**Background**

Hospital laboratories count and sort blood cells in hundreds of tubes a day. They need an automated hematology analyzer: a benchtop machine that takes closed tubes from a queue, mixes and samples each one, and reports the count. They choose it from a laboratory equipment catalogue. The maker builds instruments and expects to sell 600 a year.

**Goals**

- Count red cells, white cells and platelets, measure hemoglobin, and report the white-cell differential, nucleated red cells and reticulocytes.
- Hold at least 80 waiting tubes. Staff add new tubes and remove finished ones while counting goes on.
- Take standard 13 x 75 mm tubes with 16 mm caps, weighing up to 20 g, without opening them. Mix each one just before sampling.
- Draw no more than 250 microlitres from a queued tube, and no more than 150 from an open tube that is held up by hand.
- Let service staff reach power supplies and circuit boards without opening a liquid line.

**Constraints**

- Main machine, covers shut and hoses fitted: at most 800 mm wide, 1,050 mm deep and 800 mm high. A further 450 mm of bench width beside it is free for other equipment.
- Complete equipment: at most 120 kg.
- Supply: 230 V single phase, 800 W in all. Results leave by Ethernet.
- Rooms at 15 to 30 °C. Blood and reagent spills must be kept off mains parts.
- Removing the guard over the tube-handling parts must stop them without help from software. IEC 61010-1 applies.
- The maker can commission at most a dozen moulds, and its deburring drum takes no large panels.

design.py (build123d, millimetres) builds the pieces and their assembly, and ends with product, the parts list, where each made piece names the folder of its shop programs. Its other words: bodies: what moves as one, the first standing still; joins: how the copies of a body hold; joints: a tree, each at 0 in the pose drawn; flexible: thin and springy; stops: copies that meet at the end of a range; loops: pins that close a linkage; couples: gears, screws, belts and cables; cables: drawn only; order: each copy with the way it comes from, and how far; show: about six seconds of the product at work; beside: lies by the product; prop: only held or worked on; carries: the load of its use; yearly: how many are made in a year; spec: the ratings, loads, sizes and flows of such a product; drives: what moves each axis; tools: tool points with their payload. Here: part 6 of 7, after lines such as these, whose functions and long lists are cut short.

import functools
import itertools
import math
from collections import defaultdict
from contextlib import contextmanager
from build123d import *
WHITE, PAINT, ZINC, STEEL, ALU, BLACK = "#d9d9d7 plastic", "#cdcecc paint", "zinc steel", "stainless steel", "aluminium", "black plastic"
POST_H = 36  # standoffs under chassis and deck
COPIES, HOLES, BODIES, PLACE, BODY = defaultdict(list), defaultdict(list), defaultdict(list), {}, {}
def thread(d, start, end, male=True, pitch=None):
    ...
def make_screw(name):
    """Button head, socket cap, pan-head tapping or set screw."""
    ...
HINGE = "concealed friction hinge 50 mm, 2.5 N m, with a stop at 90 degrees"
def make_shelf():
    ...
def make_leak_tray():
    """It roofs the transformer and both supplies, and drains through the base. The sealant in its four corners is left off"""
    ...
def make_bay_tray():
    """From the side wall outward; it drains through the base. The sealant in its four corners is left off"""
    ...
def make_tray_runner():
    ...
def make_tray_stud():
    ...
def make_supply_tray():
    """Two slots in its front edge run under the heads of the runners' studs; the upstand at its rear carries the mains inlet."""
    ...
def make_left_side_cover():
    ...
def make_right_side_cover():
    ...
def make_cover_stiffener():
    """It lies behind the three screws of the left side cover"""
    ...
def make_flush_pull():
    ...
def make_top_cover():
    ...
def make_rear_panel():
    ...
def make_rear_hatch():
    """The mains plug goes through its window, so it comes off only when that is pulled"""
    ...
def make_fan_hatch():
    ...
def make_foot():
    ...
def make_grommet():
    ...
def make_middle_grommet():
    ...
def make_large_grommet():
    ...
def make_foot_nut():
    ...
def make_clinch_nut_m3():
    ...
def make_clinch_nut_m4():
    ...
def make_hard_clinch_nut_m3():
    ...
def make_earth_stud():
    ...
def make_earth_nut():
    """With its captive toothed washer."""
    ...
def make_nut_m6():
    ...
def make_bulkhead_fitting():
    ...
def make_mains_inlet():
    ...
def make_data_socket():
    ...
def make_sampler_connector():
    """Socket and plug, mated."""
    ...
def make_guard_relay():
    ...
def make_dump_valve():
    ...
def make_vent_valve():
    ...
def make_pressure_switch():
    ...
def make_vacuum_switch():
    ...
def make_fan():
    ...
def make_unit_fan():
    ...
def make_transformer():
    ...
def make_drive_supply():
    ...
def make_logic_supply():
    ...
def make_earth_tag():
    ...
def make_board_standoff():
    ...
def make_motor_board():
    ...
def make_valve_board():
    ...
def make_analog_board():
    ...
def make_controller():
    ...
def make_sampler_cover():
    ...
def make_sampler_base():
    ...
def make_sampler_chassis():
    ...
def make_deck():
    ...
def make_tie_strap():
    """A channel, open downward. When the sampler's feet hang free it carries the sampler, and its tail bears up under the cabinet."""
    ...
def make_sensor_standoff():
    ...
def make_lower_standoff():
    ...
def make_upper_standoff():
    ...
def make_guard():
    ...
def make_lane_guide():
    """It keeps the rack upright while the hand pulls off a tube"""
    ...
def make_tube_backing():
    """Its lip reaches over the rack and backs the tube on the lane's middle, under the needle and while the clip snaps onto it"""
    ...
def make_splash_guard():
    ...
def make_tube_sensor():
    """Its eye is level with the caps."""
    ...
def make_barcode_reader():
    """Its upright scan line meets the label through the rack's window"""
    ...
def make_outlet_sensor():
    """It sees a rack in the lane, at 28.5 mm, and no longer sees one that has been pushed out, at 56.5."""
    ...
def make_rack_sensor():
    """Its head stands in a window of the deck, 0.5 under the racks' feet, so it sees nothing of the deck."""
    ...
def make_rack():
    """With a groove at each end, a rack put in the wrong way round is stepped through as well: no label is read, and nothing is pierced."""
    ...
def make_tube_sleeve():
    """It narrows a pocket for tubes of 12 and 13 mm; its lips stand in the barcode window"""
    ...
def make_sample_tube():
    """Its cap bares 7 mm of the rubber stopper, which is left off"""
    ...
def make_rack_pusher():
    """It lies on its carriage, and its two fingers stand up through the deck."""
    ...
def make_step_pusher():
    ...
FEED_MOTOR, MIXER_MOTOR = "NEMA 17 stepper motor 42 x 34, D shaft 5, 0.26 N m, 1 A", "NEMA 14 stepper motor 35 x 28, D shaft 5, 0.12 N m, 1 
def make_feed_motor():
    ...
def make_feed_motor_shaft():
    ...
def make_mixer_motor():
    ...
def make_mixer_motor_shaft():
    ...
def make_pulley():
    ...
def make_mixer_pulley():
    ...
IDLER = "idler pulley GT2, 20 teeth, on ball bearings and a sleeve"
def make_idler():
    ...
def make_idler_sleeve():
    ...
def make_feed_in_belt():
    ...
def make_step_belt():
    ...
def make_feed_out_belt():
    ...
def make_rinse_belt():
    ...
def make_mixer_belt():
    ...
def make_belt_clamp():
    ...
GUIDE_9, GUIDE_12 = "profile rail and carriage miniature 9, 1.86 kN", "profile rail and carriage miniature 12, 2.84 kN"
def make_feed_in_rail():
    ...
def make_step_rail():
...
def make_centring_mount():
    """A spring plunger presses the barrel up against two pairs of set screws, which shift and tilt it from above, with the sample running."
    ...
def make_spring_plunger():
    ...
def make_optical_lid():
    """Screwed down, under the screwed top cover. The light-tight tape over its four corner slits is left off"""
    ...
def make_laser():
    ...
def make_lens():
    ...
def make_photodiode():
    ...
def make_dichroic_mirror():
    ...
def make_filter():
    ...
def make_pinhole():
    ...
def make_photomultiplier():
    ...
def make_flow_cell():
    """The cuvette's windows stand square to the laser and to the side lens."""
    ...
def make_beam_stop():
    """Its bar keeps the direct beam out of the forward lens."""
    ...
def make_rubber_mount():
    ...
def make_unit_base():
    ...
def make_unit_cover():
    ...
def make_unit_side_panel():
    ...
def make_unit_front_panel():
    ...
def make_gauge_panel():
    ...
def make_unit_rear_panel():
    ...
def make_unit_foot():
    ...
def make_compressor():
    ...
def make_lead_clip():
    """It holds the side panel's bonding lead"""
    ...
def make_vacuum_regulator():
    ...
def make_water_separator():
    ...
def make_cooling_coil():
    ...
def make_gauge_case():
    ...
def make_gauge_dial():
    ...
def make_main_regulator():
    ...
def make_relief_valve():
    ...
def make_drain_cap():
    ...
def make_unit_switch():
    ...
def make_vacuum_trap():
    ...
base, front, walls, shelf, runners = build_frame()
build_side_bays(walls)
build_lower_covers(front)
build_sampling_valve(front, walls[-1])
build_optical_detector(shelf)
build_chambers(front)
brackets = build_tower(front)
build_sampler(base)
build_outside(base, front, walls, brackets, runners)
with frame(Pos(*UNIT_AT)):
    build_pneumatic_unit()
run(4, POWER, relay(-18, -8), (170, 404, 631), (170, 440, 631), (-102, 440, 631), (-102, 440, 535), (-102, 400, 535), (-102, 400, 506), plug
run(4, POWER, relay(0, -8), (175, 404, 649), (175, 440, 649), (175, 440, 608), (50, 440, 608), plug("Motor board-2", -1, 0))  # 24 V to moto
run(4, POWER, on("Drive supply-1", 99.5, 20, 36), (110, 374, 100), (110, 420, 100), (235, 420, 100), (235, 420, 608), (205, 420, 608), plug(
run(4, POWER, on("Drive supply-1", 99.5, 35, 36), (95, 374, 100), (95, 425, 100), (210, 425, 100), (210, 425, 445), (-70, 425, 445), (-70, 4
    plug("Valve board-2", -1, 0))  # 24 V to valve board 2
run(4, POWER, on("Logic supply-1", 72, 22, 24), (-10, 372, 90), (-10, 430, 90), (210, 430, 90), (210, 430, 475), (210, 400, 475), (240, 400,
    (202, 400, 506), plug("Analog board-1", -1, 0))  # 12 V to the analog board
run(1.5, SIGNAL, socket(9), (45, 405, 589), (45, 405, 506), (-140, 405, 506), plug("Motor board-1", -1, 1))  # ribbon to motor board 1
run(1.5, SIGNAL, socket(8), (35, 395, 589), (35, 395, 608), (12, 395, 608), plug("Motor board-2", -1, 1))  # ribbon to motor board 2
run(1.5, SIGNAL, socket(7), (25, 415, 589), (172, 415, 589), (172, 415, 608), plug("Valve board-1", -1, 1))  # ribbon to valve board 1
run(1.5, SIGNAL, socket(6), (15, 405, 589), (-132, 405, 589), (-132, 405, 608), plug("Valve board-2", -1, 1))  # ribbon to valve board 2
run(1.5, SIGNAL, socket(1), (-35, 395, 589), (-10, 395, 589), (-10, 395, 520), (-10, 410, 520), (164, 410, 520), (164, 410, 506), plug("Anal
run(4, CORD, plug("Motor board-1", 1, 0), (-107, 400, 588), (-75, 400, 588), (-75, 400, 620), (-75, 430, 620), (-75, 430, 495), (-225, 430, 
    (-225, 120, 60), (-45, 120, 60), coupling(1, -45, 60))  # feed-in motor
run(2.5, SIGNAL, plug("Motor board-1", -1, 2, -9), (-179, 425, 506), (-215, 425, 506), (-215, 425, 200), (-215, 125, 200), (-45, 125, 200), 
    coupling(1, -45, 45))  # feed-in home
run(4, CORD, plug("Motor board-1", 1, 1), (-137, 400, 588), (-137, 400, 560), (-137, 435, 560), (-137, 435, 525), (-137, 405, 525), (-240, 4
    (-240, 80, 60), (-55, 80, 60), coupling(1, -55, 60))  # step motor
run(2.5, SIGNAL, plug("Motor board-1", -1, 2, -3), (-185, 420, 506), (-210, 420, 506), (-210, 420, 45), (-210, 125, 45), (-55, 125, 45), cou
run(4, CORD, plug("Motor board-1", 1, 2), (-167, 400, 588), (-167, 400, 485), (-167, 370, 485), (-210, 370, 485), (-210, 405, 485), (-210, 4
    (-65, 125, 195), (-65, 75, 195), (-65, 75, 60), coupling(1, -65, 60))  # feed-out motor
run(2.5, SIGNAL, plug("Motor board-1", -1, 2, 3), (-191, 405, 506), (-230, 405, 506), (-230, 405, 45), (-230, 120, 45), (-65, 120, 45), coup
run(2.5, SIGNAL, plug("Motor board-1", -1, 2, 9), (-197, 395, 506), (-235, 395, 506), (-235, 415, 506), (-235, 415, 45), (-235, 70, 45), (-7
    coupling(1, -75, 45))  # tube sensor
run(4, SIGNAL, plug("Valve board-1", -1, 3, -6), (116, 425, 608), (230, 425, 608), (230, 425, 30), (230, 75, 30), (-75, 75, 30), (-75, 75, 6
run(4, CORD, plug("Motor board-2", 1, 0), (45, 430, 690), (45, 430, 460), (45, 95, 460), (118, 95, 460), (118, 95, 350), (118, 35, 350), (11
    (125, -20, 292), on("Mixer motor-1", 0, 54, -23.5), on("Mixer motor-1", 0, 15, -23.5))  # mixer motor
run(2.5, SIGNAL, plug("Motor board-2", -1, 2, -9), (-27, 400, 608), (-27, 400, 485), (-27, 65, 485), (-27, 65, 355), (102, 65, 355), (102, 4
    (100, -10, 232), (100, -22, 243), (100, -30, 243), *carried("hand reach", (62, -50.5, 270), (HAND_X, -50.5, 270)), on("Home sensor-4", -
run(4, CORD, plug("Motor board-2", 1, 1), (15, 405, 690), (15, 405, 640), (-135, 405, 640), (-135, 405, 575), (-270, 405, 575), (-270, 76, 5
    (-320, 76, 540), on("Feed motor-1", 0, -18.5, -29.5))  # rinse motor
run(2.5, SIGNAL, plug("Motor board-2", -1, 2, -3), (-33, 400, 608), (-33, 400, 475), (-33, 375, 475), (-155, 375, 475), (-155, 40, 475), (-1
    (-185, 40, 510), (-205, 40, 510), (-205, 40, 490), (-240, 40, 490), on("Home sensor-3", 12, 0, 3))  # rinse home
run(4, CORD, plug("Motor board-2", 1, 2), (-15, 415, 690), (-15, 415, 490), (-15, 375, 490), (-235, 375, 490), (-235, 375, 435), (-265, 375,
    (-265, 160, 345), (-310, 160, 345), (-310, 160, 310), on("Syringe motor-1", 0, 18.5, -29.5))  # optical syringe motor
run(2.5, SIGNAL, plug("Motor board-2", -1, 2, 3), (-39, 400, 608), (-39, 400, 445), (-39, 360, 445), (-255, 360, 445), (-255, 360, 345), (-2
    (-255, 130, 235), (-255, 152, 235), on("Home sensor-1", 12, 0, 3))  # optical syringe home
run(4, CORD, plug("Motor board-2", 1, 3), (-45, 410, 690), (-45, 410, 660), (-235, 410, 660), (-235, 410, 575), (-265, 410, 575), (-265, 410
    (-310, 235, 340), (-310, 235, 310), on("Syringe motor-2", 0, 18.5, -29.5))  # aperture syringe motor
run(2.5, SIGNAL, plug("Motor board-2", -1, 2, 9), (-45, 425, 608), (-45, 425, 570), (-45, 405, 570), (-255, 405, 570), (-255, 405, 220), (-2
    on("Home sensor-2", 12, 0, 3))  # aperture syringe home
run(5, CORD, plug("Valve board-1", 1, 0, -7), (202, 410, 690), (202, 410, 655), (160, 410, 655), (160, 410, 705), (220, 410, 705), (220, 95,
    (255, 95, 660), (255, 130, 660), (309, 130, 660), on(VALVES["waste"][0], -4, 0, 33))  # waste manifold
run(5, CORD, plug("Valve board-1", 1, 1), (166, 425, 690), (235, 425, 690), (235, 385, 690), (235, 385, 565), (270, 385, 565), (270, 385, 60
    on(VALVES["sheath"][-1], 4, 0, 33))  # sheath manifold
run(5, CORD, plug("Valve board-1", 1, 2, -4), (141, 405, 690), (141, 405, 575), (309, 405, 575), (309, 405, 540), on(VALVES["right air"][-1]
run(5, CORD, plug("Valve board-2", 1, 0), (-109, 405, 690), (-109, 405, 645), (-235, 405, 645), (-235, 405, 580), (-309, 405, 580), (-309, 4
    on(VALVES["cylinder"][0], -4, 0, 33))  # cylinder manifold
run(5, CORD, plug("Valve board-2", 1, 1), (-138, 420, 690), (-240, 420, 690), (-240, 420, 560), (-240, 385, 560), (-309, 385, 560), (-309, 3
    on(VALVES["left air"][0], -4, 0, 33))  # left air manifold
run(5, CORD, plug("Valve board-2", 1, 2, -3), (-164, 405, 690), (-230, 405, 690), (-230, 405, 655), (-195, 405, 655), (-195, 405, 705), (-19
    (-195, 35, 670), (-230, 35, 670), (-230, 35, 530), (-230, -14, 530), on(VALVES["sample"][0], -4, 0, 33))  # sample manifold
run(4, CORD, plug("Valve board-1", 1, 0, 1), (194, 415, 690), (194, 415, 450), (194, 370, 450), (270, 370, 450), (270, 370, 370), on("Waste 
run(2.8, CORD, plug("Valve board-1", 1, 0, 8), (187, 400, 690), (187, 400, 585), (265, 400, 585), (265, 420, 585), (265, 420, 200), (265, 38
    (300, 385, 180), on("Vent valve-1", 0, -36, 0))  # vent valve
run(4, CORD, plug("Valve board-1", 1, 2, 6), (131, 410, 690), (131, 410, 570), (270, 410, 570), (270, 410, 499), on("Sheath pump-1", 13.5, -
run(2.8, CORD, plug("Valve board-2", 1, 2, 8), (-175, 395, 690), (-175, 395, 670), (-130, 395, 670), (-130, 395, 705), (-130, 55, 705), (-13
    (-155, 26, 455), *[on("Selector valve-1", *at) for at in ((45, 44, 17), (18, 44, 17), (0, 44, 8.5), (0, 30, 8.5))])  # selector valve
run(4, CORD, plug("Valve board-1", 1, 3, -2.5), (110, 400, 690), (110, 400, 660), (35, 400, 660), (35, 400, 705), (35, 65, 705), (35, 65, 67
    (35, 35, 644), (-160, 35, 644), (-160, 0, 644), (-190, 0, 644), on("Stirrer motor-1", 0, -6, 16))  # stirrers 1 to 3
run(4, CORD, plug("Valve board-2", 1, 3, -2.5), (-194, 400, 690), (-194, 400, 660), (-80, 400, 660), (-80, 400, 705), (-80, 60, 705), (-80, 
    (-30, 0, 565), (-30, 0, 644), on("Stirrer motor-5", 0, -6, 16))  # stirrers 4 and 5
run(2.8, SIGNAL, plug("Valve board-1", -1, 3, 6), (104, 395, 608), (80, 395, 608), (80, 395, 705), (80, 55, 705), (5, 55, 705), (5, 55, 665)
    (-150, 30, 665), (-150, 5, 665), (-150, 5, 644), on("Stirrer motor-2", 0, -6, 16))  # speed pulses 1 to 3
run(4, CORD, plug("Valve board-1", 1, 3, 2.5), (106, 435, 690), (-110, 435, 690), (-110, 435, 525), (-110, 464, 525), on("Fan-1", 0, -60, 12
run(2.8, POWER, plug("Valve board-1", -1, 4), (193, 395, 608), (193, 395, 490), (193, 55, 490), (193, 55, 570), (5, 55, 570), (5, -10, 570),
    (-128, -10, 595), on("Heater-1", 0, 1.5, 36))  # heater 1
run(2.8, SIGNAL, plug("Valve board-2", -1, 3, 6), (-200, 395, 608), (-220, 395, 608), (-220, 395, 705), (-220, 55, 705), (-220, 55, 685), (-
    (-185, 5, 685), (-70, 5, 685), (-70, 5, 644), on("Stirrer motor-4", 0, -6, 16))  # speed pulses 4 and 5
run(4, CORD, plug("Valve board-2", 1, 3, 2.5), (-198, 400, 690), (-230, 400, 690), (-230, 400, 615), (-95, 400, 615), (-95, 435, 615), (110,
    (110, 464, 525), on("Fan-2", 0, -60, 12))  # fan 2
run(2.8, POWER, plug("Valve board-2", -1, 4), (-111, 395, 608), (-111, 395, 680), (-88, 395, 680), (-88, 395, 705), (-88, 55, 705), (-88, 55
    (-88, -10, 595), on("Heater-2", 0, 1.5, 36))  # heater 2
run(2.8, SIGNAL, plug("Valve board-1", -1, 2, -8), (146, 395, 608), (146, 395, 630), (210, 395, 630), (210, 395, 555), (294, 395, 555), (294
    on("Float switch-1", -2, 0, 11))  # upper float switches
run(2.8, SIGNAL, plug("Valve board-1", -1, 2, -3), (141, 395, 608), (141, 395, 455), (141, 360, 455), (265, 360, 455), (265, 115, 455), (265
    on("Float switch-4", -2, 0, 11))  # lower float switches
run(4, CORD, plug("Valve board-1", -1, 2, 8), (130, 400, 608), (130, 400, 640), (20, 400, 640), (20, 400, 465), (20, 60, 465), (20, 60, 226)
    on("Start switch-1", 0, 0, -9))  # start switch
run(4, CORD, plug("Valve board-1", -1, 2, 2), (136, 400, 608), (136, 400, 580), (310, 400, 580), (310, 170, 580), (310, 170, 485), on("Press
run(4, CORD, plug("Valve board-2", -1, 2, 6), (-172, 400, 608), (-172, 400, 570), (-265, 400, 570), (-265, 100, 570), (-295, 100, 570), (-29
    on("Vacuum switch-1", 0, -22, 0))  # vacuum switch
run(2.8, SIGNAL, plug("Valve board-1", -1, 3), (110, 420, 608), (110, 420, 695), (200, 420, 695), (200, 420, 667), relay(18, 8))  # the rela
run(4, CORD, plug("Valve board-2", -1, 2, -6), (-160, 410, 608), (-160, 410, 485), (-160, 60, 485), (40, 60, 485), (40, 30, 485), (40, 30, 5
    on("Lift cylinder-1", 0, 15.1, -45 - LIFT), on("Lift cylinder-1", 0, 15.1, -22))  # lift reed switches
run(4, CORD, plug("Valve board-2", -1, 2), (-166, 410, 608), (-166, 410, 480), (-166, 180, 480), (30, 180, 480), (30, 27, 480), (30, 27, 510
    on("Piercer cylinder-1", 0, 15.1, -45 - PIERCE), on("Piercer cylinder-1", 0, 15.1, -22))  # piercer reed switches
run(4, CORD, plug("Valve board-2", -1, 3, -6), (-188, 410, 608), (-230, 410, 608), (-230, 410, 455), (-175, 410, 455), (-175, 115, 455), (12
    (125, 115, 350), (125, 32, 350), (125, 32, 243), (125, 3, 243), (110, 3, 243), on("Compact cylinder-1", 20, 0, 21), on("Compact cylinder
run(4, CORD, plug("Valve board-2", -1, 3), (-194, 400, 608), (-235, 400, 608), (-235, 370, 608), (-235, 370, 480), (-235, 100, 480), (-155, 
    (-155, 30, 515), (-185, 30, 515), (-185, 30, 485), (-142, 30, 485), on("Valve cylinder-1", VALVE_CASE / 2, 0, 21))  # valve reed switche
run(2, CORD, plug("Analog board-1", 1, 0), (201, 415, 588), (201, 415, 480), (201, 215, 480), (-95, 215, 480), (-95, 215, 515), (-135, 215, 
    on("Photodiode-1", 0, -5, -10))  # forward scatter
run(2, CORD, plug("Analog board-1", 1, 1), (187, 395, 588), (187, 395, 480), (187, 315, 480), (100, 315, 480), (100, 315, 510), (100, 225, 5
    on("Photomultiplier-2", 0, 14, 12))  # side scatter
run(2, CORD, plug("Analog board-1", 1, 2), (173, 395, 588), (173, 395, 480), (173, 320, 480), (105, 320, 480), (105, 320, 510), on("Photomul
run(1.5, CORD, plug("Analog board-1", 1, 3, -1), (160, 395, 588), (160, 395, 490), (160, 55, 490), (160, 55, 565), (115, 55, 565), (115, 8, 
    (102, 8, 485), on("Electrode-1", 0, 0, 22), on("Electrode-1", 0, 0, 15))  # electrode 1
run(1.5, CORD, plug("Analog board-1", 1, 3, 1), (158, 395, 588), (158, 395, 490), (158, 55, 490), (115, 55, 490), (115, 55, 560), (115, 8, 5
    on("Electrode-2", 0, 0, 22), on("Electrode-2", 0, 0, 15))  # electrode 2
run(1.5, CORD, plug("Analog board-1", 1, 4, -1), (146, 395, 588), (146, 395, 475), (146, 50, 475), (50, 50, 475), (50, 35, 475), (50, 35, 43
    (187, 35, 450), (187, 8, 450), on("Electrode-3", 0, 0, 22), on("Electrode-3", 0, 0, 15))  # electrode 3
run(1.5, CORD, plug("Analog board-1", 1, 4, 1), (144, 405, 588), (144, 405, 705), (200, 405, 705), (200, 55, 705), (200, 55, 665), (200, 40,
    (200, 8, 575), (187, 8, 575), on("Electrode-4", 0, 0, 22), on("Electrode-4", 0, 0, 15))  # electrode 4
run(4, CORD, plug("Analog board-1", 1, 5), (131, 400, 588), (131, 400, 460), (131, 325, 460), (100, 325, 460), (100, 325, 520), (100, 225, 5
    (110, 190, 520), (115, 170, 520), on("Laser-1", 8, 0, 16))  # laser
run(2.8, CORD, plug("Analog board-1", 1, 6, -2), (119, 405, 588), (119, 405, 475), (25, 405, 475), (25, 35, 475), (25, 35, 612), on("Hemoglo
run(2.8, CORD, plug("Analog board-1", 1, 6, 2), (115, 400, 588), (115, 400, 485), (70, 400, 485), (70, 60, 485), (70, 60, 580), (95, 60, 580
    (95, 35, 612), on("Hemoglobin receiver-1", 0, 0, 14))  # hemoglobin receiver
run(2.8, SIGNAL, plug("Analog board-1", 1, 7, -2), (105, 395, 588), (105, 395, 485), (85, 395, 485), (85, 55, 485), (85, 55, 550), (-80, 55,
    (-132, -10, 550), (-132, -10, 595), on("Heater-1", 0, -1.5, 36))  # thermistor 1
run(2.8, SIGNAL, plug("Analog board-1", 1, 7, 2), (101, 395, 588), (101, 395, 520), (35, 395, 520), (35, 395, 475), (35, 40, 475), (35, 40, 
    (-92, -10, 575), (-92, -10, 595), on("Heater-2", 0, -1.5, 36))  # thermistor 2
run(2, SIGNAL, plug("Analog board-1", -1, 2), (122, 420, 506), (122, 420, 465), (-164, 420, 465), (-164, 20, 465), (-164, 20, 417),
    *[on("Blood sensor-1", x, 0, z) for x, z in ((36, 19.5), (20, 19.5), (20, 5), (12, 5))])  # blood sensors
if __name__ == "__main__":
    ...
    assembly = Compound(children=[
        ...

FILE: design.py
        *[place * piece for piece in [make_shelf()] for place in COPIES["Shelf"]],  # Shelf
        *[place * piece for piece in [make_leak_tray()] for place in COPIES["Leak tray"]],  # Leak tray
        *[place * piece for piece in [make_bay_tray()] for place in COPIES["Bay tray"]],  # Bay tray
        *[place * piece for piece in [make_tray_runner()] for place in COPIES["Tray runner"]],  # Tray runner
        *[place * piece for piece in [make_tray_stud()] for place in COPIES["Tray stud"]],  # Tray stud
        *[place * piece for piece in [make_supply_tray()] for place in COPIES["Supply tray"]],  # Supply tray
        *[place * piece for piece in [make_left_side_cover()] for place in COPIES["Left side cover"]],  # Left side cover
        *[place * piece for piece in [make_right_side_cover()] for place in COPIES["Right side cover"]],  # Right side cover
        *[place * piece for piece in [make_cover_stiffener()] for place in COPIES["Cover stiffener"]],  # Cover stiffener
        *[place * piece for piece in [make_flush_pull()] for place in COPIES["Flush pull"]],  # Flush pull
        *[place * piece for piece in [make_top_cover()] for place in COPIES["Top cover"]],  # Top cover
        *[place * piece for piece in [make_rear_panel()] for place in COPIES["Rear panel"]],  # Rear panel
        *[place * piece for piece in [make_rear_hatch()] for place in COPIES["Rear hatch"]],  # Rear hatch
        *[place * piece for piece in [make_fan_hatch()] for place in COPIES["Fan hatch"]],  # Fan hatch
        *[place * piece for piece in [make_foot()] for place in COPIES["Foot"]],  # Foot
        *[place * piece for piece in [make_grommet()] for place in COPIES["Grommet"]],  # Grommet
        *[place * piece for piece in [make_middle_grommet()] for place in COPIES["Middle grommet"]],  # Middle grommet
        *[place * piece for piece in [make_large_grommet()] for place in COPIES["Large grommet"]],  # Large grommet
        *[place * piece for piece in [make_foot_nut()] for place in COPIES["Foot nut"]],  # Foot nut
        *[place * piece for piece in [make_clinch_nut_m3()] for place in COPIES["Clinch nut M3"]],  # Clinch nut M3
        *[place * piece for piece in [make_clinch_nut_m4()] for place in COPIES["Clinch nut M4"]],  # Clinch nut M4
        *[place * piece for piece in [make_hard_clinch_nut_m3()] for place in COPIES["Hard clinch nut M3"]],  # Hard clinch nut M3
        *[place * piece for piece in [make_earth_stud()] for place in COPIES["Earth stud"]],  # Earth stud
        *[place * piece for piece in [make_earth_nut()] for place in COPIES["Earth nut"]],  # Earth nut
        *[place * piece for piece in [make_nut_m6()] for place in COPIES["Nut M6"]],  # Nut M6
        *[place * piece for piece in [make_bulkhead_fitting()] for place in COPIES["Bulkhead fitting"]],  # Bulkhead fitting
        *[place * piece for piece in [make_mains_inlet()] for place in COPIES["Mains inlet"]],  # Mains inlet
        *[place * piece for piece in [make_data_socket()] for place in COPIES["Data socket"]],  # Data socket
        *[place * piece for piece in [make_sampler_connector()] for place in COPIES["Sampler connector"]],  # Sampler connector
        *[place * piece for piece in [make_guard_relay()] for place in COPIES["Guard relay"]],  # Guard relay
        *[place * piece for piece in [make_dump_valve()] for place in COPIES["Dump valve"]],  # Dump valve
        *[place * piece for piece in [make_vent_valve()] for place in COPIES["Vent valve"]],  # Vent valve
        *[place * piece for piece in [make_pressure_switch()] for place in COPIES["Pressure switch"]],  # Pressure switch
        *[place * piece for piece in [make_vacuum_switch()] for place in COPIES["Vacuum switch"]],  # Vacuum switch
        *[place * piece for piece in [make_fan()] for place in COPIES["Fan"]],  # Fan
        *[place * piece for piece in [make_unit_fan()] for place in COPIES["Unit fan"]],  # Unit fan
        *[place * piece for piece in [make_transformer()] for place in COPIES["Transformer"]],  # Transformer
        *[place * piece for piece in [make_drive_supply()] for place in COPIES["Drive supply"]],  # Drive supply
        *[place * piece for piece in [make_logic_supply()] for place in COPIES["Logic supply"]],  # Logic supply
        *[place * piece for piece in [make_earth_tag()] for place in COPIES["Earth tag"]],  # Earth tag
        *[place * piece for piece in [make_board_standoff()] for place in COPIES["Board standoff"]],  # Board standoff
        *[place * piece for piece in [make_motor_board()] for place in COPIES["Motor board"]],  # Motor board
        *[place * piece for piece in [make_valve_board()] for place in COPIES["Valve board"]],  # Valve board
        *[place * piece for piece in [make_analog_board()] for place in COPIES["Analog board"]],  # Analog board
        *[place * piece for piece in [make_controller()] for place in COPIES["Controller"]],  # Controller
        *[place * piece for piece in [make_sampler_cover()] for place in COPIES["Sampler cover"]],  # Sampler cover
        *[place * piece for piece in [make_sampler_base()] for place in COPIES["Sampler base"]],  # Sampler base
        *[place * piece for piece in [make_sampler_chassis()] for place in COPIES["Sampler chassis"]],  # Sampler chassis
        *[place * piece for piece in [make_deck()] for place in COPIES["Deck"]],  # Deck
        *[place * piece for piece in [make_tie_strap()] for place in COPIES["Tie strap"]],  # Tie strap
        *[place * piece for piece in [make_lower_standoff()] for place in COPIES["Lower standoff"]],  # Lower standoff
        *[place * piece for piece in [make_upper_standoff()] for place in COPIES["Upper standoff"]],  # Upper standoff
        *[place * piece for piece in [make_sensor_standoff()] for place in COPIES["Sensor standoff"]],  # Sensor standoff
        *[place * piece for piece in [make_guard()] for place in COPIES["Guard"]],  # Guard
        *[place * piece for piece in [make_lane_guide()] for place in COPIES["Lane guide"]],  # Lane guide
        *[place * piece for piece in [make_tube_backing()] for place in COPIES["Tube backing"]],  # Tube backing
        *[place * piece for piece in [make_splash_guard()] for place in COPIES["Splash guard"]],  # Splash guard
        *[place * piece for piece in [make_tube_sensor()] for place in COPIES["Tube sensor"]],  # Tube sensor
        *[place * piece for piece in [make_barcode_reader()] for place in COPIES["Barcode reader"]],  # Barcode reader
        *[place * piece for piece in [make_outlet_sensor()] for place in COPIES["Outlet sensor"]],  # Outlet sensor
        *[place * piece for piece in [make_rack_sensor()] for place in COPIES["Rack sensor"]],  # Rack sensor
        *[place * piece for piece in [make_rack()] for place in COPIES["Rack"]],  # Rack
        *[place * piece for piece in [make_tube_sleeve()] for place in COPIES["Tube sleeve"]],  # Tube sleeve
        *[place * piece for piece in [make_sample_tube()] for place in COPIES["Sample tube"]],  # Sample tube
        *[place * piece for piece in [make_rack_pusher()] for place in COPIES["Rack pusher"]],  # Rack pusher
        *[place * piece for piece in [make_step_pusher()] for place in COPIES["Step pusher"]],  # Step pusher
        *[place * piece for piece in [make_feed_motor()] for place in COPIES["Feed motor"]],  # Feed motor
        *[place * piece for piece in [make_feed_motor_shaft()] for place in COPIES["Feed motor shaft"]],  # Feed motor shaft
        *[place * piece for piece in [make_mixer_motor()] for place in COPIES["Mixer motor"]],  # Mixer motor
        *[place * piece for piece in [make_mixer_motor_shaft()] for place in COPIES["Mixer motor shaft"]],  # Mixer motor shaft
        *[place * piece for piece in [make_pulley()] for place in COPIES["Pulley"]],  # Pulley
        *[place * piece for piece in [make_mixer_pulley()] for place in COPIES["Mixer pulley"]],  # Mixer pulley
        *[place * piece for piece in [make_idler()] for place in COPIES["Idler"]],  # Idler
        *[place * piece for piece in [make_idler_sleeve()] for place in COPIES["Idler sleeve"]],  # Idler sleeve
        *[place * piece for piece in [make_feed_in_belt()] for place in COPIES["Feed-in belt"]],  # Feed-in belt
        *[place * piece for piece in [make_step_belt()] for place in COPIES["Step belt"]],  # Step belt
        *[place * piece for piece in [make_feed_out_belt()] for place in COPIES["Feed-out belt"]],  # Feed-out belt
        *[place * piece for piece in [make_rinse_belt()] for place in COPIES["Rinse belt"]],  # Rinse belt
        *[place * piece for piece in [make_mixer_belt()] for place in COPIES["Mixer belt"]],  # Mixer belt
        *[place * piece for piece in [make_belt_clamp()] for place in COPIES["Belt clamp"]],  # Belt clamp
        *[place * piece for piece in [make_feed_in_rail()] for place in COPIES["Feed-in rail"]],  # Feed-in rail
        *[place * piece for piece in [make_step_rail()] for place in COPIES["Step rail"]],  # Step rail
        *[place * piece for piece in [make_feed_out_rail()] for place in COPIES["Feed-out rail"]],  # Feed-out rail
        *[place * piece for piece in [make_rinse_rail()] for place in COPIES["Rinse rail"]],  # Rinse rail
        *[place * piece for piece in [make_reach_rail()] for place in COPIES["Reach rail"]],  # Reach rail
        *[place * piece for piece in [make_tower_rail()] for place in COPIES["Tower rail"]],  # Tower rail
        *[place * piece for piece in [make_small_carriage()] for place in COPIES["Small carriage"]],  # Small carriage
        *[place * piece for piece in [make_tower_carriage()] for place in COPIES["Tower carriage"]],  # Tower carriage
        *[place * piece for piece in [make_home_sensor()] for place in COPIES["Home sensor"]],  # Home sensor
        *[place * piece for piece in [make_lift_cylinder()] for place in COPIES["Lift cylinder"]],  # Lift cylinder
        *[place * piece for piece in [make_lift_rod()] for place in COPIES["Lift rod"]],  # Lift rod
        *[place * piece for piece in [make_piercer_cylinder()] for place in COPIES["Piercer cylinder"]],  # Piercer cylinder
        *[place * piece for piece in [make_piercer_rod()] for place in COPIES["Piercer rod"]],  # Piercer rod
        *[place * piece for piece in [make_cylinder_nut()] for place in COPIES["Cylinder nut"]],  # Cylinder nut
        *[place * piece for piece in [make_compact_cylinder()] for place in COPIES["Compact cylinder"]],  # Compact cylinder
        *[place * piece for piece in [make_compact_rod()] for place in COPIES["Compact rod"]],  # Compact rod
        *[place * piece for piece in [make_valve_cylinder()] for place in COPIES["Valve cylinder"]],  # Valve cylinder
        *[place * piece for piece in [make_valve_cylinder_rod()] for place in COPIES["Valve cylinder rod"]],  # Valve cylinder rod
        *[place * piece for piece in [make_tower_plate()] for place in COPIES["Tower plate"]],  # Tower plate
        *[place * piece for piece in [make_cylinder_bracket()] for place in COPIES["Cylinder bracket"]],  # Cylinder bracket
        *[place * piece for piece in [make_cover_bracket()] for place in COPIES["Cover bracket"]],  # Cover bracket
        *[place * piece for piece in [make_cover_stay()] for place in COPIES["Cover stay"]],  # Cover stay
        *[place * piece for piece in [make_cover_switch()] for place in COPIES["Cover switch"]],  # Cover switch
        *[place * piece for piece in [make_hood_switch_bracket()] for place in COPIES["Hood switch bracket"]],  # Hood switch bracket
        *[place * piece for piece in [make_lift_bracket()] for place in COPIES["Lift bracket"]],  # Lift bracket
        *[place * piece for piece in [make_reach_plate()] for place in COPIES["Reach plate"]],  # Reach plate
        *[place * piece for piece in [make_bearing_block()] for place in COPIES["Bearing block"]],  # Bearing block
        *[place * piece for piece in [make_bearing_outer_ring()] for place in COPIES["Bearing outer ring"]],  # Bearing outer ring
        *[place * piece for piece in [make_bearing_inner_ring()] for place in COPIES["Bearing inner ring"]],  # Bearing inner ring
        *[place * piece for piece in [make_mixer_shaft()] for place in COPIES["Mixer shaft"]],  # Mixer shaft
        *[place * piece for piece in [make_shaft_spacer()] for place in COPIES["Shaft spacer"]],  # Shaft spacer
        *[place * piece for piece in [make_hand_arm()] for place in COPIES["Hand arm"]],  # Hand arm
        *[place * piece for piece in [make_home_flag()] for place in COPIES["Home flag"]],  # Home flag
        *[place * piece for piece in [make_hand_clip()] for place in COPIES["Hand clip"]],  # Hand clip
        *[place * piece for piece in [make_piercer_arm()] for place in COPIES["Piercer arm"]],  # Piercer arm
        *[place * piece for piece in [make_needle()] for place in COPIES["Needle"]],  # Needle
        *[place * piece for piece in [make_needle_point()] for place in COPIES["Needle point"]],  # Needle point
        *[place * piece for piece in [make_probe()] for place in COPIES["Probe"]],  # Probe
        *[place * piece for piece in [make_nozzle()] for place in COPIES["Nozzle"]],  # Nozzle
        *[place * piece for piece in [make_tube_fitting()] for place in COPIES["Tube fitting"]],  # Tube fitting
        *[place * piece for piece in [make_wash_arm()] for place in COPIES["Wash arm"]],  # Wash arm
        *[place * piece for piece in [make_wash_cup()] for place in COPIES["Wash cup"]],  # Wash cup
        *[place * piece for piece in [make_nut_m8()] for place in COPIES["Nut M8"]],  # Nut M8
        *[place * piece for piece in [make_valve_spindle()] for place in COPIES["Valve spindle"]],  # Valve spindle
        *[place * piece for piece in [make_rear_disc()] for place in COPIES["Rear disc"]],  # Rear disc
        *[place * piece for piece in [make_front_disc()] for place in COPIES["Front disc"]],  # Front disc
        *[place * piece for piece in [make_valve_rotor()] for place in COPIES["Valve rotor"]],  # Valve rotor
        *[place * piece for piece in [make_selector_valve()] for place in COPIES["Selector valve"]],  # Selector valve
        *[place * piece for piece in [make_blood_sensor()] for place in COPIES["Blood sensor"]],  # Blood sensor
        *[place * piece for piece in [make_guide_rod()] for place in COPIES["Guide rod"]],  # Guide rod
        *[place * piece for piece in [make_stop_collar()] for place in COPIES["Stop collar"]],  # Stop collar
        *[place * piece for piece in [make_stop_pin()] for place in COPIES["Stop pin"]],  # Stop pin
        *[place * piece for piece in [make_lever_pin()] for place in COPIES["Lever pin"]],  # Lever pin
        *[place * piece for piece in [make_valve_spring()] for place in COPIES["Valve spring"]],  # Valve spring
        *[place * piece for piece in [make_valve_hand_nut()] for place in COPIES["Valve hand nut"]],  # Valve hand nut
        *[place * piece for piece in [make_valve_yoke()] for place in COPIES["Valve yoke"]],  # Valve yoke
        *[place * piece for piece in [make_valve_bracket()] for place in COPIES["Valve bracket"]],  # Valve bracket
        *[place * piece for piece in [make_drip_tray()] for place in COPIES["Drip tray"]],  # Drip tray
        *[place * piece for piece in [make_rinse_arm()] for place in COPIES["Rinse arm"]],  # Rinse arm
        *[place * piece for piece in [make_hose_hanger()] for place in COPIES["Hose hanger"]],  # Hose hanger
        *[place * piece for piece in [make_reaction_block()] for place in COPIES["Reaction block"]],  # Reaction block
        *[place * piece for piece in [make_reagent_heater()] for place in COPIES["Reagent heater"]],  # Reagent heater
        *[place * piece for piece in [make_hose_nipple()] for place in COPIES["Hose nipple"]],  # Hose nipple
        *[place * piece for piece in [make_disc_nipple()] for place in COPIES["Disc nipple"]],  # Disc nipple
        *[place * piece for piece in [make_fine_nipple()] for place in COPIES["Fine nipple"]],  # Fine nipple
        *[place * piece for piece in [make_tee_nipple()] for place in COPIES["Tee nipple"]],  # Tee nipple
        *[place * piece for piece in [make_charging_tee()] for place in COPIES["Charging tee"]],  # Charging tee
        *[place * piece for piece in [make_large_hose_nipple()] for place in COPIES["Large hose nipple"]],  # Large hose nipple
        *[place * piece for piece in [make_dip_tube()] for place in COPIES["Dip tube"]],  # Dip tube
        *[place * piece for piece in [make_syringe_relief_valve()] for place in COPIES["Syringe relief valve"]],  # Syringe relief valve
        *[place * piece for piece in [make_heater()] for place in COPIES["Heater"]],  # Heater
        *[place * piece for piece in [make_reaction_chamber()] for place in COPIES["Reaction chamber"]],  # Reaction chamber
        *[place * piece for piece in [make_chamber_lid()] for place in COPIES["Chamber lid"]],  # Chamber lid
        *[place * piece for piece in [make_stirrer_motor()] for place in COPIES["Stirrer motor"]],  # Stirrer motor
        *[place * piece for piece in [make_stirrer_shaft()] for place in COPIES["Stirrer shaft"]],  # Stirrer shaft
        *[place * piece for piece in [make_stirrer_nut()] for place in COPIES["Stirrer nut"]],  # Stirrer nut
        *[place * piece for piece in [make_stirrer_paddle()] for place in COPIES["Stirrer paddle"]],  # Stirrer paddle
        *[place * piece for piece in [make_manifold()] for place in COPIES["Manifold"]],  # Manifold
        *[place * piece for piece in [make_sample_manifold()] for place in COPIES["Sample manifold"]],  # Sample manifold
        *[place * piece for piece in [make_manifold_back()] for place in COPIES["Manifold back"]],  # Manifold back
        *[place * piece for piece in [make_solenoid_valve()] for place in COPIES["Solenoid valve"]],  # Solenoid valve
        *[place * piece for piece in [make_sample_valve()] for place in COPIES["Sample valve"]],  # Sample valve
        *[place * piece for piece in [make_air_valve()] for place in COPIES["Air valve"]],  # Air valve
        *[place * piece for piece in [make_open_air_valve()] for place in COPIES["Open air valve"]],  # Open air valve
        *[place * piece for piece in [make_blanking_plug()] for place in COPIES["Blanking plug"]],  # Blanking plug

        *[place * piece for piece in [make_dosing_plate()] for place in COPIES["Dosing plate"]],  # Dosing plate
        *[place * piece for piece in [make_stain_plate()] for place in COPIES["Stain plate"]],  # Stain plate
        *[place * piece for piece in [make_pump_back()] for place in COPIES["Pump back"]],  # Pump back
        *[place * piece for piece in [make_pump_head()] for place in COPIES["Pump head"]],  # Pump head
        *[place * piece for piece in [make_diaphragm()] for place in COPIES["Diaphragm"]],  # Diaphragm
        *[place * piece for piece in [make_stain_diaphragm()] for place in COPIES["Stain diaphragm"]],  # Stain diaphragm
        *[place * piece for piece in [make_pump_washer()] for place in COPIES["Pump washer"]],  # Pump washer
        *[place * piece for piece in [make_reservoir_shelf()] for place in COPIES["Reservoir shelf"]],  # Reservoir shelf
        *[place * piece for piece in [make_reservoir()] for place in COPIES["Reservoir"]],  # Reservoir
        *[place * piece for piece in [make_reservoir_lid()] for place in COPIES["Reservoir lid"]],  # Reservoir lid
        *[place * piece for piece in [make_lid_seal()] for place in COPIES["Lid seal"]],  # Lid seal
        *[place * piece for piece in [make_check_valve()] for place in COPIES["Check valve"]],  # Check valve
        *[place * piece for piece in [make_waste_pump()] for place in COPIES["Waste pump"]],  # Waste pump
        *[place * piece for piece in [make_sheath_pump()] for place in COPIES["Sheath pump"]],  # Sheath pump
        *[place * piece for piece in [make_hose_tee()] for place in COPIES["Hose tee"]],  # Hose tee
        *[place * piece for piece in [make_float_switch()] for place in COPIES["Float switch"]],  # Float switch
        *[place * piece for piece in [make_air_regulator()] for place in COPIES["Air regulator"]],  # Air regulator
        *[place * piece for piece in [make_syringe_frame()] for place in COPIES["Syringe frame"]],  # Syringe frame
        *[place * piece for piece in [make_syringe_motor()] for place in COPIES["Syringe motor"]],  # Syringe motor
        *[place * piece for piece in [make_lead_screw()] for place in COPIES["Lead screw"]],  # Lead screw
        *[place * piece for piece in [make_lead_nut()] for place in COPIES["Lead nut"]],  # Lead nut
        *[place * piece for piece in [make_syringe_slide()] for place in COPIES["Syringe slide"]],  # Syringe slide
        *[place * piece for piece in [make_piston()] for place in COPIES["Piston"]],  # Piston
        *[place * piece for piece in [make_syringe_barrel()] for place in COPIES["Syringe barrel"]],  # Syringe barrel
        *[place * piece for piece in [make_piston_seal()] for place in COPIES["Piston seal"]],  # Piston seal
        *[place * piece for piece in [make_aperture_chamber()] for place in COPIES["Aperture chamber"]],  # Aperture chamber
        *[place * piece for piece in [make_aperture()] for place in COPIES["Aperture"]],  # Aperture
        *[place * piece for piece in [make_aperture_seal()] for place in COPIES["Aperture seal"]],  # Aperture seal
        *[place * piece for piece in [make_electrode()] for place in COPIES["Electrode"]],  # Electrode
        *[place * piece for piece in [make_detector_shield()] for place in COPIES["Detector shield"]],  # Detector shield
        *[place * piece for piece in [make_hemoglobin_cell()] for place in COPIES["Hemoglobin cell"]],  # Hemoglobin cell
        *[place * piece for piece in [make_hemoglobin_lamp()] for place in COPIES["Hemoglobin lamp"]],  # Hemoglobin lamp
        *[place * piece for piece in [make_hemoglobin_receiver()] for place in COPIES["Hemoglobin receiver"]],  # Hemoglobin receiver
        *[place * piece for piece in [make_optical_base()] for place in COPIES["Optical base"]],  # Optical base
        *[place * piece for piece in [make_optic_mount()] for place in COPIES["Optic mount"]],  # Optic mount
        *[place * piece for piece in [make_centring_mount()] for place in COPIES["Centring mount"]],  # Centring mount
        *[place * piece for piece in [make_spring_plunger()] for place in COPIES["Spring plunger"]],  # Spring plunger
        *[place * piece for piece in [make_optical_lid()] for place in COPIES["Optical lid"]],  # Optical lid
        *[place * piece for piece in [make_laser()] for place in COPIES["Laser"]],  # Laser
        *[place * piece for piece in [make_lens()] for place in COPIES["Lens"]],  # Lens
        *[place * piece for piece in [make_photodiode()] for place in COPIES["Photodiode"]],  # Photodiode
        *[place * piece for piece in [make_dichroic_mirror()] for place in COPIES["Dichroic mirror"]],  # Dichroic mirror
        *[place * piece for piece in [make_filter()] for place in COPIES["Filter"]],  # Filter
        *[place * piece for piece in [make_pinhole()] for place in COPIES["Pinhole"]],  # Pinhole
        *[place * piece for piece in [make_photomultiplier()] for place in COPIES["Photomultiplier"]],  # Photomultiplier
        *[place * piece for piece in [make_flow_cell()] for place in COPIES["Flow cell"]],  # Flow cell
        *[place * piece for piece in [make_beam_stop()] for place in COPIES["Beam stop"]],  # Beam stop
        *[place * piece for piece in [make_rubber_mount()] for place in COPIES["Rubber mount"]],  # Rubber mount
        *[place * piece for piece in [make_unit_base()] for place in COPIES["Unit base"]],  # Unit base
        *[place * piece for piece in [make_unit_cover()] for place in COPIES["Unit cover"]],  # Unit cover
        *[place * piece for piece in [make_unit_side_panel()] for place in COPIES["Unit side panel"]],  # Unit side panel
        *[place * piece for piece in [make_unit_front_panel()] for place in COPIES["Unit front panel"]],  # Unit front panel
        *[place * piece for piece in [make_gauge_panel()] for place in COPIES["Gauge panel"]],  # Gauge panel
        *[place * piece for piece in [make_unit_rear_panel()] for place in COPIES["Unit rear panel"]],  # Unit rear panel
        *[place * piece for piece in [make_unit_foot()] for place in COPIES["Unit foot"]],  # Unit foot
        *[place * piece for piece in [make_compressor()] for place in COPIES["Compressor"]],  # Compressor
        *[place * piece for piece in [make_lead_clip()] for place in COPIES["Lead clip"]],  # Lead clip
        *[place * piece for piece in [make_vacuum_regulator()] for place in COPIES["Vacuum regulator"]],  # Vacuum regulator
        *[place * piece for piece in [make_water_separator()] for place in COPIES["Water separator"]],  # Water separator
        *[place * piece for piece in [make_cooling_coil()] for place in COPIES["Cooling coil"]],  # Cooling coil
        *[place * piece for piece in [make_gauge_case()] for place in COPIES["Gauge case"]],  # Gauge case
        *[place * piece for piece in [make_gauge_dial()] for place in COPIES["Gauge dial"]],  # Gauge dial
        *[place * piece for piece in [make_main_regulator()] for place in COPIES["Main regulator"]],  # Main regulator
        *[place * piece for piece in [make_relief_valve()] for place in COPIES["Relief valve"]],  # Relief valve
        *[place * piece for piece in [make_drain_cap()] for place in COPIES["Drain cap"]],  # Drain cap
        *[place * piece for piece in [make_unit_switch()] for place in COPIES["Unit switch"]],  # Unit switch
        *[place * piece for piece in [make_vacuum_trap()] for place in COPIES["Vacuum trap"]],  # Vacuum trap
        *[place * piece for piece in [make_screw("Cap screw M3x6")] for place in COPIES["Cap screw M3x6"]],  # Cap screw M3x6
        *[place * piece for piece in [make_screw("Cap screw M3x8")] for place in COPIES["Cap screw M3x8"]],  # Cap screw M3x8
        *[place * piece for piece in [make_screw("Cap screw M4x40")] for place in COPIES["Cap screw M4x40"]],  # Cap screw M4x40
        *[place * piece for piece in [make_screw("Cap screw M4x45")] for place in COPIES["Cap screw M4x45"]],  # Cap screw M4x45
        *[place * piece for piece in [make_screw("Screw M3x10")] for place in COPIES["Screw M3x10"]],  # Screw M3x10
        *[place * piece for piece in [make_screw("Screw M3x12")] for place in COPIES["Screw M3x12"]],  # Screw M3x12
        *[place * piece for piece in [make_screw("Screw M3x20")] for place in COPIES["Screw M3x20"]],  # Screw M3x20
        *[place * piece for piece in [make_screw("Screw M3x25")] for place in COPIES["Screw M3x25"]],  # Screw M3x25
        *[place * piece for piece in [make_screw("Screw M3x30")] for place in COPIES["Screw M3x30"]],  # Screw M3x30
        *[place * piece for piece in [make_screw("Screw M3x6")] for place in COPIES["Screw M3x6"]],  # Screw M3x6
        *[place * piece for piece in [make_screw("Screw M3x8")] for place in COPIES["Screw M3x8"]],  # Screw M3x8
        *[place * piece for piece in [make_screw("Screw M4x10")] for place in COPIES["Screw M4x10"]],  # Screw M4x10
        *[place * piece for piece in [make_screw("Screw M4x12")] for place in COPIES["Screw M4x12"]],  # Screw M4x12
        *[place * piece for piece in [make_screw("Screw M4x16")] for place in COPIES["Screw M4x16"]],  # Screw M4x16
        *[place * piece for piece in [make_screw("Screw M4x30")] for place in COPIES["Screw M4x30"]],  # Screw M4x30
        *[place * piece for piece in [make_screw("Screw M4x6")] for place in COPIES["Screw M4x6"]],  # Screw M4x6
        *[place * piece for piece in [make_screw("Screw M4x8")] for place in COPIES["Screw M4x8"]],  # Screw M4x8
        *[place * piece for piece in [make_screw("Screw with thread lock M3x12")] for place in COPIES["Screw with thread lock M3x12"]],  # Screw with thread lock M3x12
        *[place * piece for piece in [make_screw("Screw with thread lock M3x14")] for place in COPIES["Screw with thread lock M3x14"]],  # Screw with thread lock M3x14
        *[place * piece for piece in [make_screw("Screw with thread lock M3x5")] for place in COPIES["Screw with thread lock M3x5"]],  # Screw with thread lock M3x5
        *[place * piece for piece in [make_screw("Screw with thread lock M3x6")] for place in COPIES["Screw with thread lock M3x6"]],  # Screw with thread lock M3x6
        *[place * piece for piece in [make_screw("Screw with thread lock M3x8")] for place in COPIES["Screw with thread lock M3x8"]],  # Screw with thread lock M3x8
        *[place * piece for piece in [make_screw("Screw with thread lock M4x14")] for place in COPIES["Screw with thread lock M4x14"]],  # Screw with thread lock M4x14
        *[place * piece for piece in [make_screw("Set screw M3x12")] for place in COPIES["Set screw M3x12"]],  # Set screw M3x12
        *[place * piece for piece in [make_screw("Set screw M3x6")] for place in COPIES["Set screw M3x6"]],  # Set screw M3x6
        *[place * piece for piece in [make_screw("Set screw M3x8")] for place in COPIES["Set screw M3x8"]],  # Set screw M3x8
        *[place * piece for piece in [make_screw("Set screw M4x5")] for place in COPIES["Set screw M4x5"]],  # Set screw M4x5
        *[place * piece for piece in [make_screw("Stop screw with thread lock M3x6")] for place in COPIES["Stop screw with thread lock M3x6"]],  # Stop screw with thread lock M3x6
        *[place * piece for piece in [make_screw("Tapping screw 2.9x9.5")] for place in COPIES["Tapping screw 2.9x9.5"]],  # Tapping screw 2.9x9.5
        *[place * piece for piece in [make_screw("Tapping screw 3.5x13")] for place in COPIES["Tapping screw 3.5x13"]],  # Tapping screw 3.5x13
    ])

product = {
    "name": "Automated hematology analyzer",
    "yearly": 600,
    "pieces": {
        "Hood": {"folder": "hood", "material": "ABS", "finish": WHITE},
        "Keypad": {"bought": "membrane keypad on its backing plate, 30 keys", "material": "polyester", "finish": "#c4c6c4 plastic", "grams": 70},
        "Screen surround": {"folder": "screen_surround", "material": "acrylic", "finish": "#2f6db3 plastic"},
        "Display": {"bought": "5.7 inch graphic LCD module, 320 x 240, board 160 x 109, amber backlight, 5 V 3 W", "material": "glass", "finish": "#f0a424 plastic", "grams": 260},
        "Ready lamp": {"bought": "indicator lamp 6 mm, green LED 5 V 20 mA", "material": "PC", "finish": "#16301c plastic", "grams": 1},
        "Tie mount": {"bought": "adhesive cable tie mount 10 x 10, with its tie", "material": "PA6", "finish": "white plastic", "grams": 0.4},
        "Hinge fixed leaf": {"bought": HINGE, "material": "stainless steel 304", "finish": STEEL, "grams": 42},
        "Hinge moving leaf": {"bought": HINGE, "material": "stainless steel 304", "finish": STEEL, "grams": 40},
        "Piercer cover": {"folder": "piercer_cover", "material": "PC", "finish": "#2a1710 plastic"},
        "Right cover": {"folder": "right_cover", "material": "ABS", "finish": "#e4e4df plastic"},
        "Left cover": {"folder": "left_cover", "material": "ABS", "finish": "#e4e4df plastic"},
        "Start plate": {"folder": "start_plate", "material": "ABS", "finish": "#6c7590 plastic"},
        "Start switch": {"bought": "push microswitch 5 V 0.1 A, M10 bush", "material": "PBT", "finish": BLACK, "grams": 4, "threads": [thread(10, (0, 0, 0), (0, 0, 8.5), pitch=0.75)]},
        "Panel nut": {"bought": "ISO4035 M10x0.75"},
        "Base": {"folder": "base", "material": "steel DC01", "finish": ZINC},
        "Fluid wall": {"folder": "fluid_wall", "material": "steel DC01", "finish": ZINC},
        "Left wall": {"folder": "left_wall", "material": "steel DC01", "finish": ZINC},
        "Right wall": {"folder": "right_wall", "material": "steel DC01", "finish": ZINC},
        "Card wall": {"folder": "card_wall", "material": "steel DC01", "finish": ZINC},
        "Shelf": {"folder": "shelf", "material": "steel DC01", "finish": ZINC},
        "Leak tray": {"folder": "leak_tray", "material": "stainless steel 304", "finish": STEEL},
        "Bay tray": {"folder": "bay_tray", "material": "stainless steel 304", "finish": STEEL},
        "Tray runner": {"folder": "tray_runner", "material": "steel DC01", "finish": ZINC},
        "Tray stud": {"bought": "self-clinching keyhole standoff for 2 mm sheet", "material": "steel", "finish": ZINC, "grams": 0.7},
        "Supply tray": {"folder": "supply_tray", "material": "steel DC01", "finish": ZINC},
        "Left side cover": {"folder": "left_side_cover", "material": "steel DC01", "finish": PAINT},
        "Right side cover": {"folder": "right_side_cover", "material": "steel DC01", "finish": PAINT},
        "Cover stiffener": {"folder": "cover_stiffener", "material": "steel DC01", "finish": ZINC},
        "Flush pull": {"bought": "recessed pull 44 x 70, bonded", "material": "ABS", "finish": "#a9abaa plastic", "grams": 14},
        "Top cover": {"folder": "top_cover", "material": "steel DC01", "finish": PAINT},
        "Rear panel": {"folder": "rear_panel", "material": "steel DC01", "finish": PAINT},
        "Rear hatch": {"folder": "rear_hatch", "material": "steel DC01", "finish": PAINT},
        "Fan hatch": {"folder": "fan_hatch", "material": "steel DC01", "finish": PAINT},
        "Foot": {"bought": "rubber foot 38 x 18 with an M6 stud", "material": "rubber", "finish": "black rubber", "grams": 28, "threads": [thread(6, (0, 0, 0), (0, 0, 8))]},
        "Grommet": {"bought": "rubber grommet for a 10 mm hole in 1.5 mm sheet", "material": "rubber", "finish": "black rubber", "grams": 0.4},
        "Middle grommet": {"bought": "rubber grommet for a 24 mm hole in 2 mm sheet", "material": "rubber", "finish": "black rubber", "grams": 1},
        "Large grommet": {"bought": "rubber grommet for a 39 mm hole in 2 mm sheet", "material": "rubber", "finish": "black rubber", "grams": 1.6},
        "Foot nut": {"bought": "ISO4032 M6"},
        "Clinch nut M3": {"bought": "CLINCH M3"},
        "Clinch nut M4": {"bought": "CLINCH M4"},
        "Hard clinch nut M3": {"bought": "self-clinching nut M3, hardened, for stainless sheet", "material": "stainless steel 420", "finish": STEEL, "grams": 0.3, "threads": [thread(3, (0, 0, 1.5), (0, 0, -0.9), False)]},
        "Earth stud": {"bought": "STUD M4x8"},
        "Earth nut": {"bought": "nut M4 with captive toothed lock washer", "material": "steel", "finish": ZINC, "grams": 1, "threads": [thread(4, (0, 0, 0.6), (0, 0, 3.8), False)]},
        "Nut M6": {"bought": "ISO4035 M6"},
        "Bulkhead fitting": {"bought": "bulkhead hose fitting M10, for 6 mm hose outside and 4 mm hose inside", "material": "PP", "finish": "white plastic", "grams": 5, "threads": [thread(10, (0, 0, 0), (0, 0, -9), pitch=0.75)]},
        "Mains inlet": {"bought": "IEC 60320 C14 inlet with switch, 4 A fuses and filter, 230 V", "material": "PA6", "finish": BLACK, "grams": 60},
        "Data socket": {"bought": "RJ45 panel coupler, shielded, for a 24 mm hole", "material": "zinc", "finish": BLACK, "grams": 25},
        "Sampler connector": {"bought": "keyed panel socket and latching plug, 40 ways, 3 A", "material": "PA6", "finish": BLACK, "grams": 40},
        "Guard relay": {"bought": "force-guided relay on its socket, coil 24 V 0.5 W with diode, contacts 24 V 10 A", "material": "PBT", "finish": BLACK, "grams": 70},
        "Dump valve": {"bought": "3/2 soft-start and exhaust solenoid valve for 4 mm hose, venting when off, 24 V 2 W with diode", "material": "aluminium", "finish": "dark grey paint", "grams": 120},
        "Vent valve": {"bought": "3/2 solenoid valve for vacuum, for 2.5 mm hose, venting when off, 24 V 1.5 W", "material": "PPS", "finish": "dark grey paint", "grams": 45},
        "Pressure switch": {"bought": "in-line pressure switch for 2.5 mm hose, opens under 0.27 bar, 24 V 0.1 A", "material": "PBT", "finish": BLACK, "grams": 15},
        "Vacuum switch": {"bought": "in-line vacuum switch for 2.5 mm hose, opens over -0.33 bar, 24 V 0.1 A", "material": "PBT", "finish": BLACK, "grams": 15},
        "Fan": {"bought": "fan 120 x 25, 24 V 3 W", "material": "PBT", "finish": BLACK, "grams": 160},
        "Unit fan": {"bought": "fan 120 x 25, 230 V 14 W, with earth terminal", "material": "aluminium", "finish": "black paint", "grams": 330},
        "Transformer": {"bought": "isolating transformer 230 V 550 VA with thermal fuse", "material": "laminated steel", "finish": "dark grey paint", "grams": 6800},
        "Drive supply": {"bought": "enclosed power supply 230 V to 24 V 14.6 A, 350 W", "material": "aluminium", "finish": ALU, "grams": 950},
        "Logic supply": {"bought": "enclosed power supply 230 V to 5 V 8 A and 12 V 4 A, 90 W", "material": "aluminium", "finish": ALU, "grams": 600},
        "Earth tag": {"bought": "ring terminal M4, 1.5 mm2", "material": "copper", "finish": "tin", "grams": 1},
        "Board standoff": {"bought": "self-clinching standoff M3 x 10, blind", "material": "steel", "finish": ZINC, "grams": 0.8},
        "Motor board": {"folder": "motor_board", "material": "FR4", "finish": "green plastic"},
        "Valve board": {"folder": "valve_board", "material": "FR4", "finish": "green plastic"},
        "Analog board": {"folder": "analog_board", "material": "FR4", "finish": "green plastic"},
        "Controller": {"bought": "single-board computer 140 x 100 with Ethernet, 5 V 10 W", "material": "FR4", "finish": "green plastic", "grams": 160},
        "Sampler cover": {"folder": "sampler_cover", "material": "ABS", "finish": WHITE},
        "Sampler base": {"folder": "sampler_base", "material": "steel DC01", "finish": ZINC},
        "Sampler chassis": {"folder": "sampler_chassis", "material": "steel DC01", "finish": ZINC},
        "Deck": {"folder": "deck", "material": "stainless steel 304", "finish": STEEL},
        "Tie strap": {"folder": "tie_strap", "material": "steel DC01", "finish": ZINC},
        "Lower standoff": {"bought": "hexagon standoff M4 x 36, male and female", "material": "brass", "finish": "brass", "grams": 11, "threads": [thread(4, (0, 0, POST_H), (0, 0, POST_H + 8))]},
        "Upper standoff": {"bought": "hexagon standoff M4 x 36, female", "material": "brass", "finish": "brass", "grams": 10},
        "Sensor standoff": {"bought": "hexagon standoff M3 x 30, female", "material": "brass", "finish": "brass", "grams": 6},
        "Guard": {"folder": "guard", "material": "steel DC01", "finish": "black paint"},
        "Lane guide": {"folder": "lane_guide", "material": "stainless steel 304", "finish": STEEL},
        "Tube backing": {"folder": "tube_backing", "material": "stainless steel 304", "finish": STEEL},
        "Splash guard": {"folder": "splash_guard", "material": "steel DC01", "finish": "#e4e4df paint"},
        "Tube sensor": {"bought": "reflective tube sensor on its foot, 5 V 30 mA", "material": "stainless steel 304", "finish": STEEL, "grams": 45},
        "Barcode reader": {"bought": "fixed barcode reader 20 x 34 x 43, 5 V 0.3 A", "material": "ABS", "finish": BLACK, "grams": 45},
        "Outlet sensor": {"bought": "photoelectric sensor with background suppression, cut-off at 40 mm, 5 V 30 mA", "material": "ABS", "finish": "#e6e4de plastic", "grams": 60},
        "Rack sensor": {"bought": "convergent reflective optical sensor, 0.5 to 6 mm, 5 V 20 mA", "material": "PBT", "finish": BLACK, "grams": 2},
        "Rack": {"folder": "rack", "material": "ABS", "finish": "#d8d4cc plastic"},
        "Tube sleeve": {"folder": "tube_sleeve", "material": "PP", "finish": "#d8d4cc plastic"},
        "Sample tube": {"bought": "blood collection tube 13 x 75 with cap", "material": "PET", "finish": "#8e4f86 plastic", "grams": 10, "prop": True},
        "Rack pusher": {"folder": "rack_pusher", "material": "stainless steel 304", "finish": STEEL},
        "Step pusher": {"folder": "step_pusher", "material": "stainless steel 304", "finish": STEEL},
        "Feed motor": {"bought": FEED_MOTOR, "material": "laminated steel", "finish": "black paint", "grams": 220},
        "Feed motor shaft": {"bought": FEED_MOTOR, "material": "stainless steel 303", "finish": STEEL, "grams": 5},
        "Mixer motor": {"bought": MIXER_MOTOR, "material": "laminated steel", "finish": "black paint", "grams": 130},
        "Mixer motor shaft": {"bought": MIXER_MOTOR, "material": "stainless steel 303", "finish": STEEL, "grams": 5},
        "Pulley": {"bought": "timing pulley GT2, 20 teeth, 6 mm belt, bore 5", "material": "aluminium", "finish": ALU, "grams": 6},
        "Mixer pulley": {"bought": "timing pulley GT2, 40 teeth, 6 mm belt, bore 8", "material": "aluminium", "finish": ALU, "grams": 16},
        "Idler": {"bought": IDLER, "material": "aluminium", "finish": ALU, "grams": 4},
        "Idler sleeve": {"bought": IDLER, "material": "steel", "finish": STEEL, "grams": 2},
        "Feed-in belt": {"bought": "timing belt GT2, 6 wide, 644 long", "material": "rubber", "finish": "black rubber", "grams": 5, "flexible": True},
        "Step belt": {"bought": "timing belt GT2, 6 wide, 784 long", "material": "rubber", "finish": "black rubber", "grams": 6, "flexible": True},
        "Feed-out belt": {"bought": "timing belt GT2, 6 wide, 200 long", "material": "rubber", "finish": "black rubber", "grams": 1.5, "flexible": True},
        "Rinse belt": {"bought": "timing belt GT2, 6 wide, 340 long", "material": "rubber", "finish": "black rubber", "grams": 2, "flexible": True},
        "Mixer belt": {"bought": "timing belt GT2, 6 wide, 158 long", "material": "rubber", "finish": "black rubber", "grams": 1.2, "flexible": True},
        "Belt clamp": {"bought": "toothed belt clamp GT2, 6 mm", "material": "aluminium", "finish": ALU, "grams": 3},
        "Feed-in rail": {"bought": GUIDE_9, "material": "bearing steel", "finish": "ground steel", "grams": 111},
        "Step rail": {"bought": GUIDE_9, "material": "bearing steel", "finish": "ground steel", "grams": 139},
        "Feed-out rail": {"bought": GUIDE_9, "material": "bearing steel", "finish": "ground steel", "grams": 27},
        "Rinse rail": {"bought": GUIDE_9, "material": "bearing steel", "finish": "ground steel", "grams": 46},
        "Reach rail": {"bought": GUIDE_9, "material": "bearing steel", "finish": "ground steel", "grams": 21},
        "Tower rail": {"bought": GUIDE_12, "material": "bearing steel", "finish": "ground steel", "grams": 94},
        "Small carriage": {"bought": GUIDE_9, "material": "bearing steel", "finish": "ground steel", "grams": 16},
        "Tower carriage": {"bought": GUIDE_12, "material": "bearing steel", "finish": "ground steel", "grams": 34},
        "Home sensor": {"bought": "reflective optical home switch, 5 V 20 mA", "material": "PBT", "finish": BLACK, "grams": 1.5},
        "Lift cylinder": {"bought": LIFT_CYLINDER, "material": "stainless steel 304", "finish": ALU, "grams": 100, "threads": [thread(16, (0, 0, 0), (0, 0, 17))]},
        "Lift rod": {"bought": LIFT_CYLINDER, "material": "stainless steel 304", "finish": "chrome", "grams": 42, "threads": [thread(6, (0, 0, 22), (0, 0, 38))]},
        "Piercer cylinder": {"bought": PIERCER_CYLINDER, "material": "stainless steel 304", "finish": ALU, "grams": 105, "threads": [thread(16, (0, 0, 0), (0, 0, 17))]},
        "Piercer rod": {"bought": PIERCER_CYLINDER, "material": "stainless steel 304", "finish": "chrome", "grams": 44, "threads": [thread(6, (0, 0, 22), (0, 0, 38))]},
        "Cylinder nut": {"bought": "ISO4035 M16x1.5"},
        "Compact cylinder": {"bought": COMPACT_CYLINDER, "material": "aluminium", "finish": ALU, "grams": 55},
        "Compact rod": {"bought": COMPACT_CYLINDER, "material": "stainless steel 304", "finish": "chrome", "grams": 12},
        "Valve cylinder": {"bought": VALVE_CYLINDER, "material": "aluminium", "finish": ALU, "grams": 75},
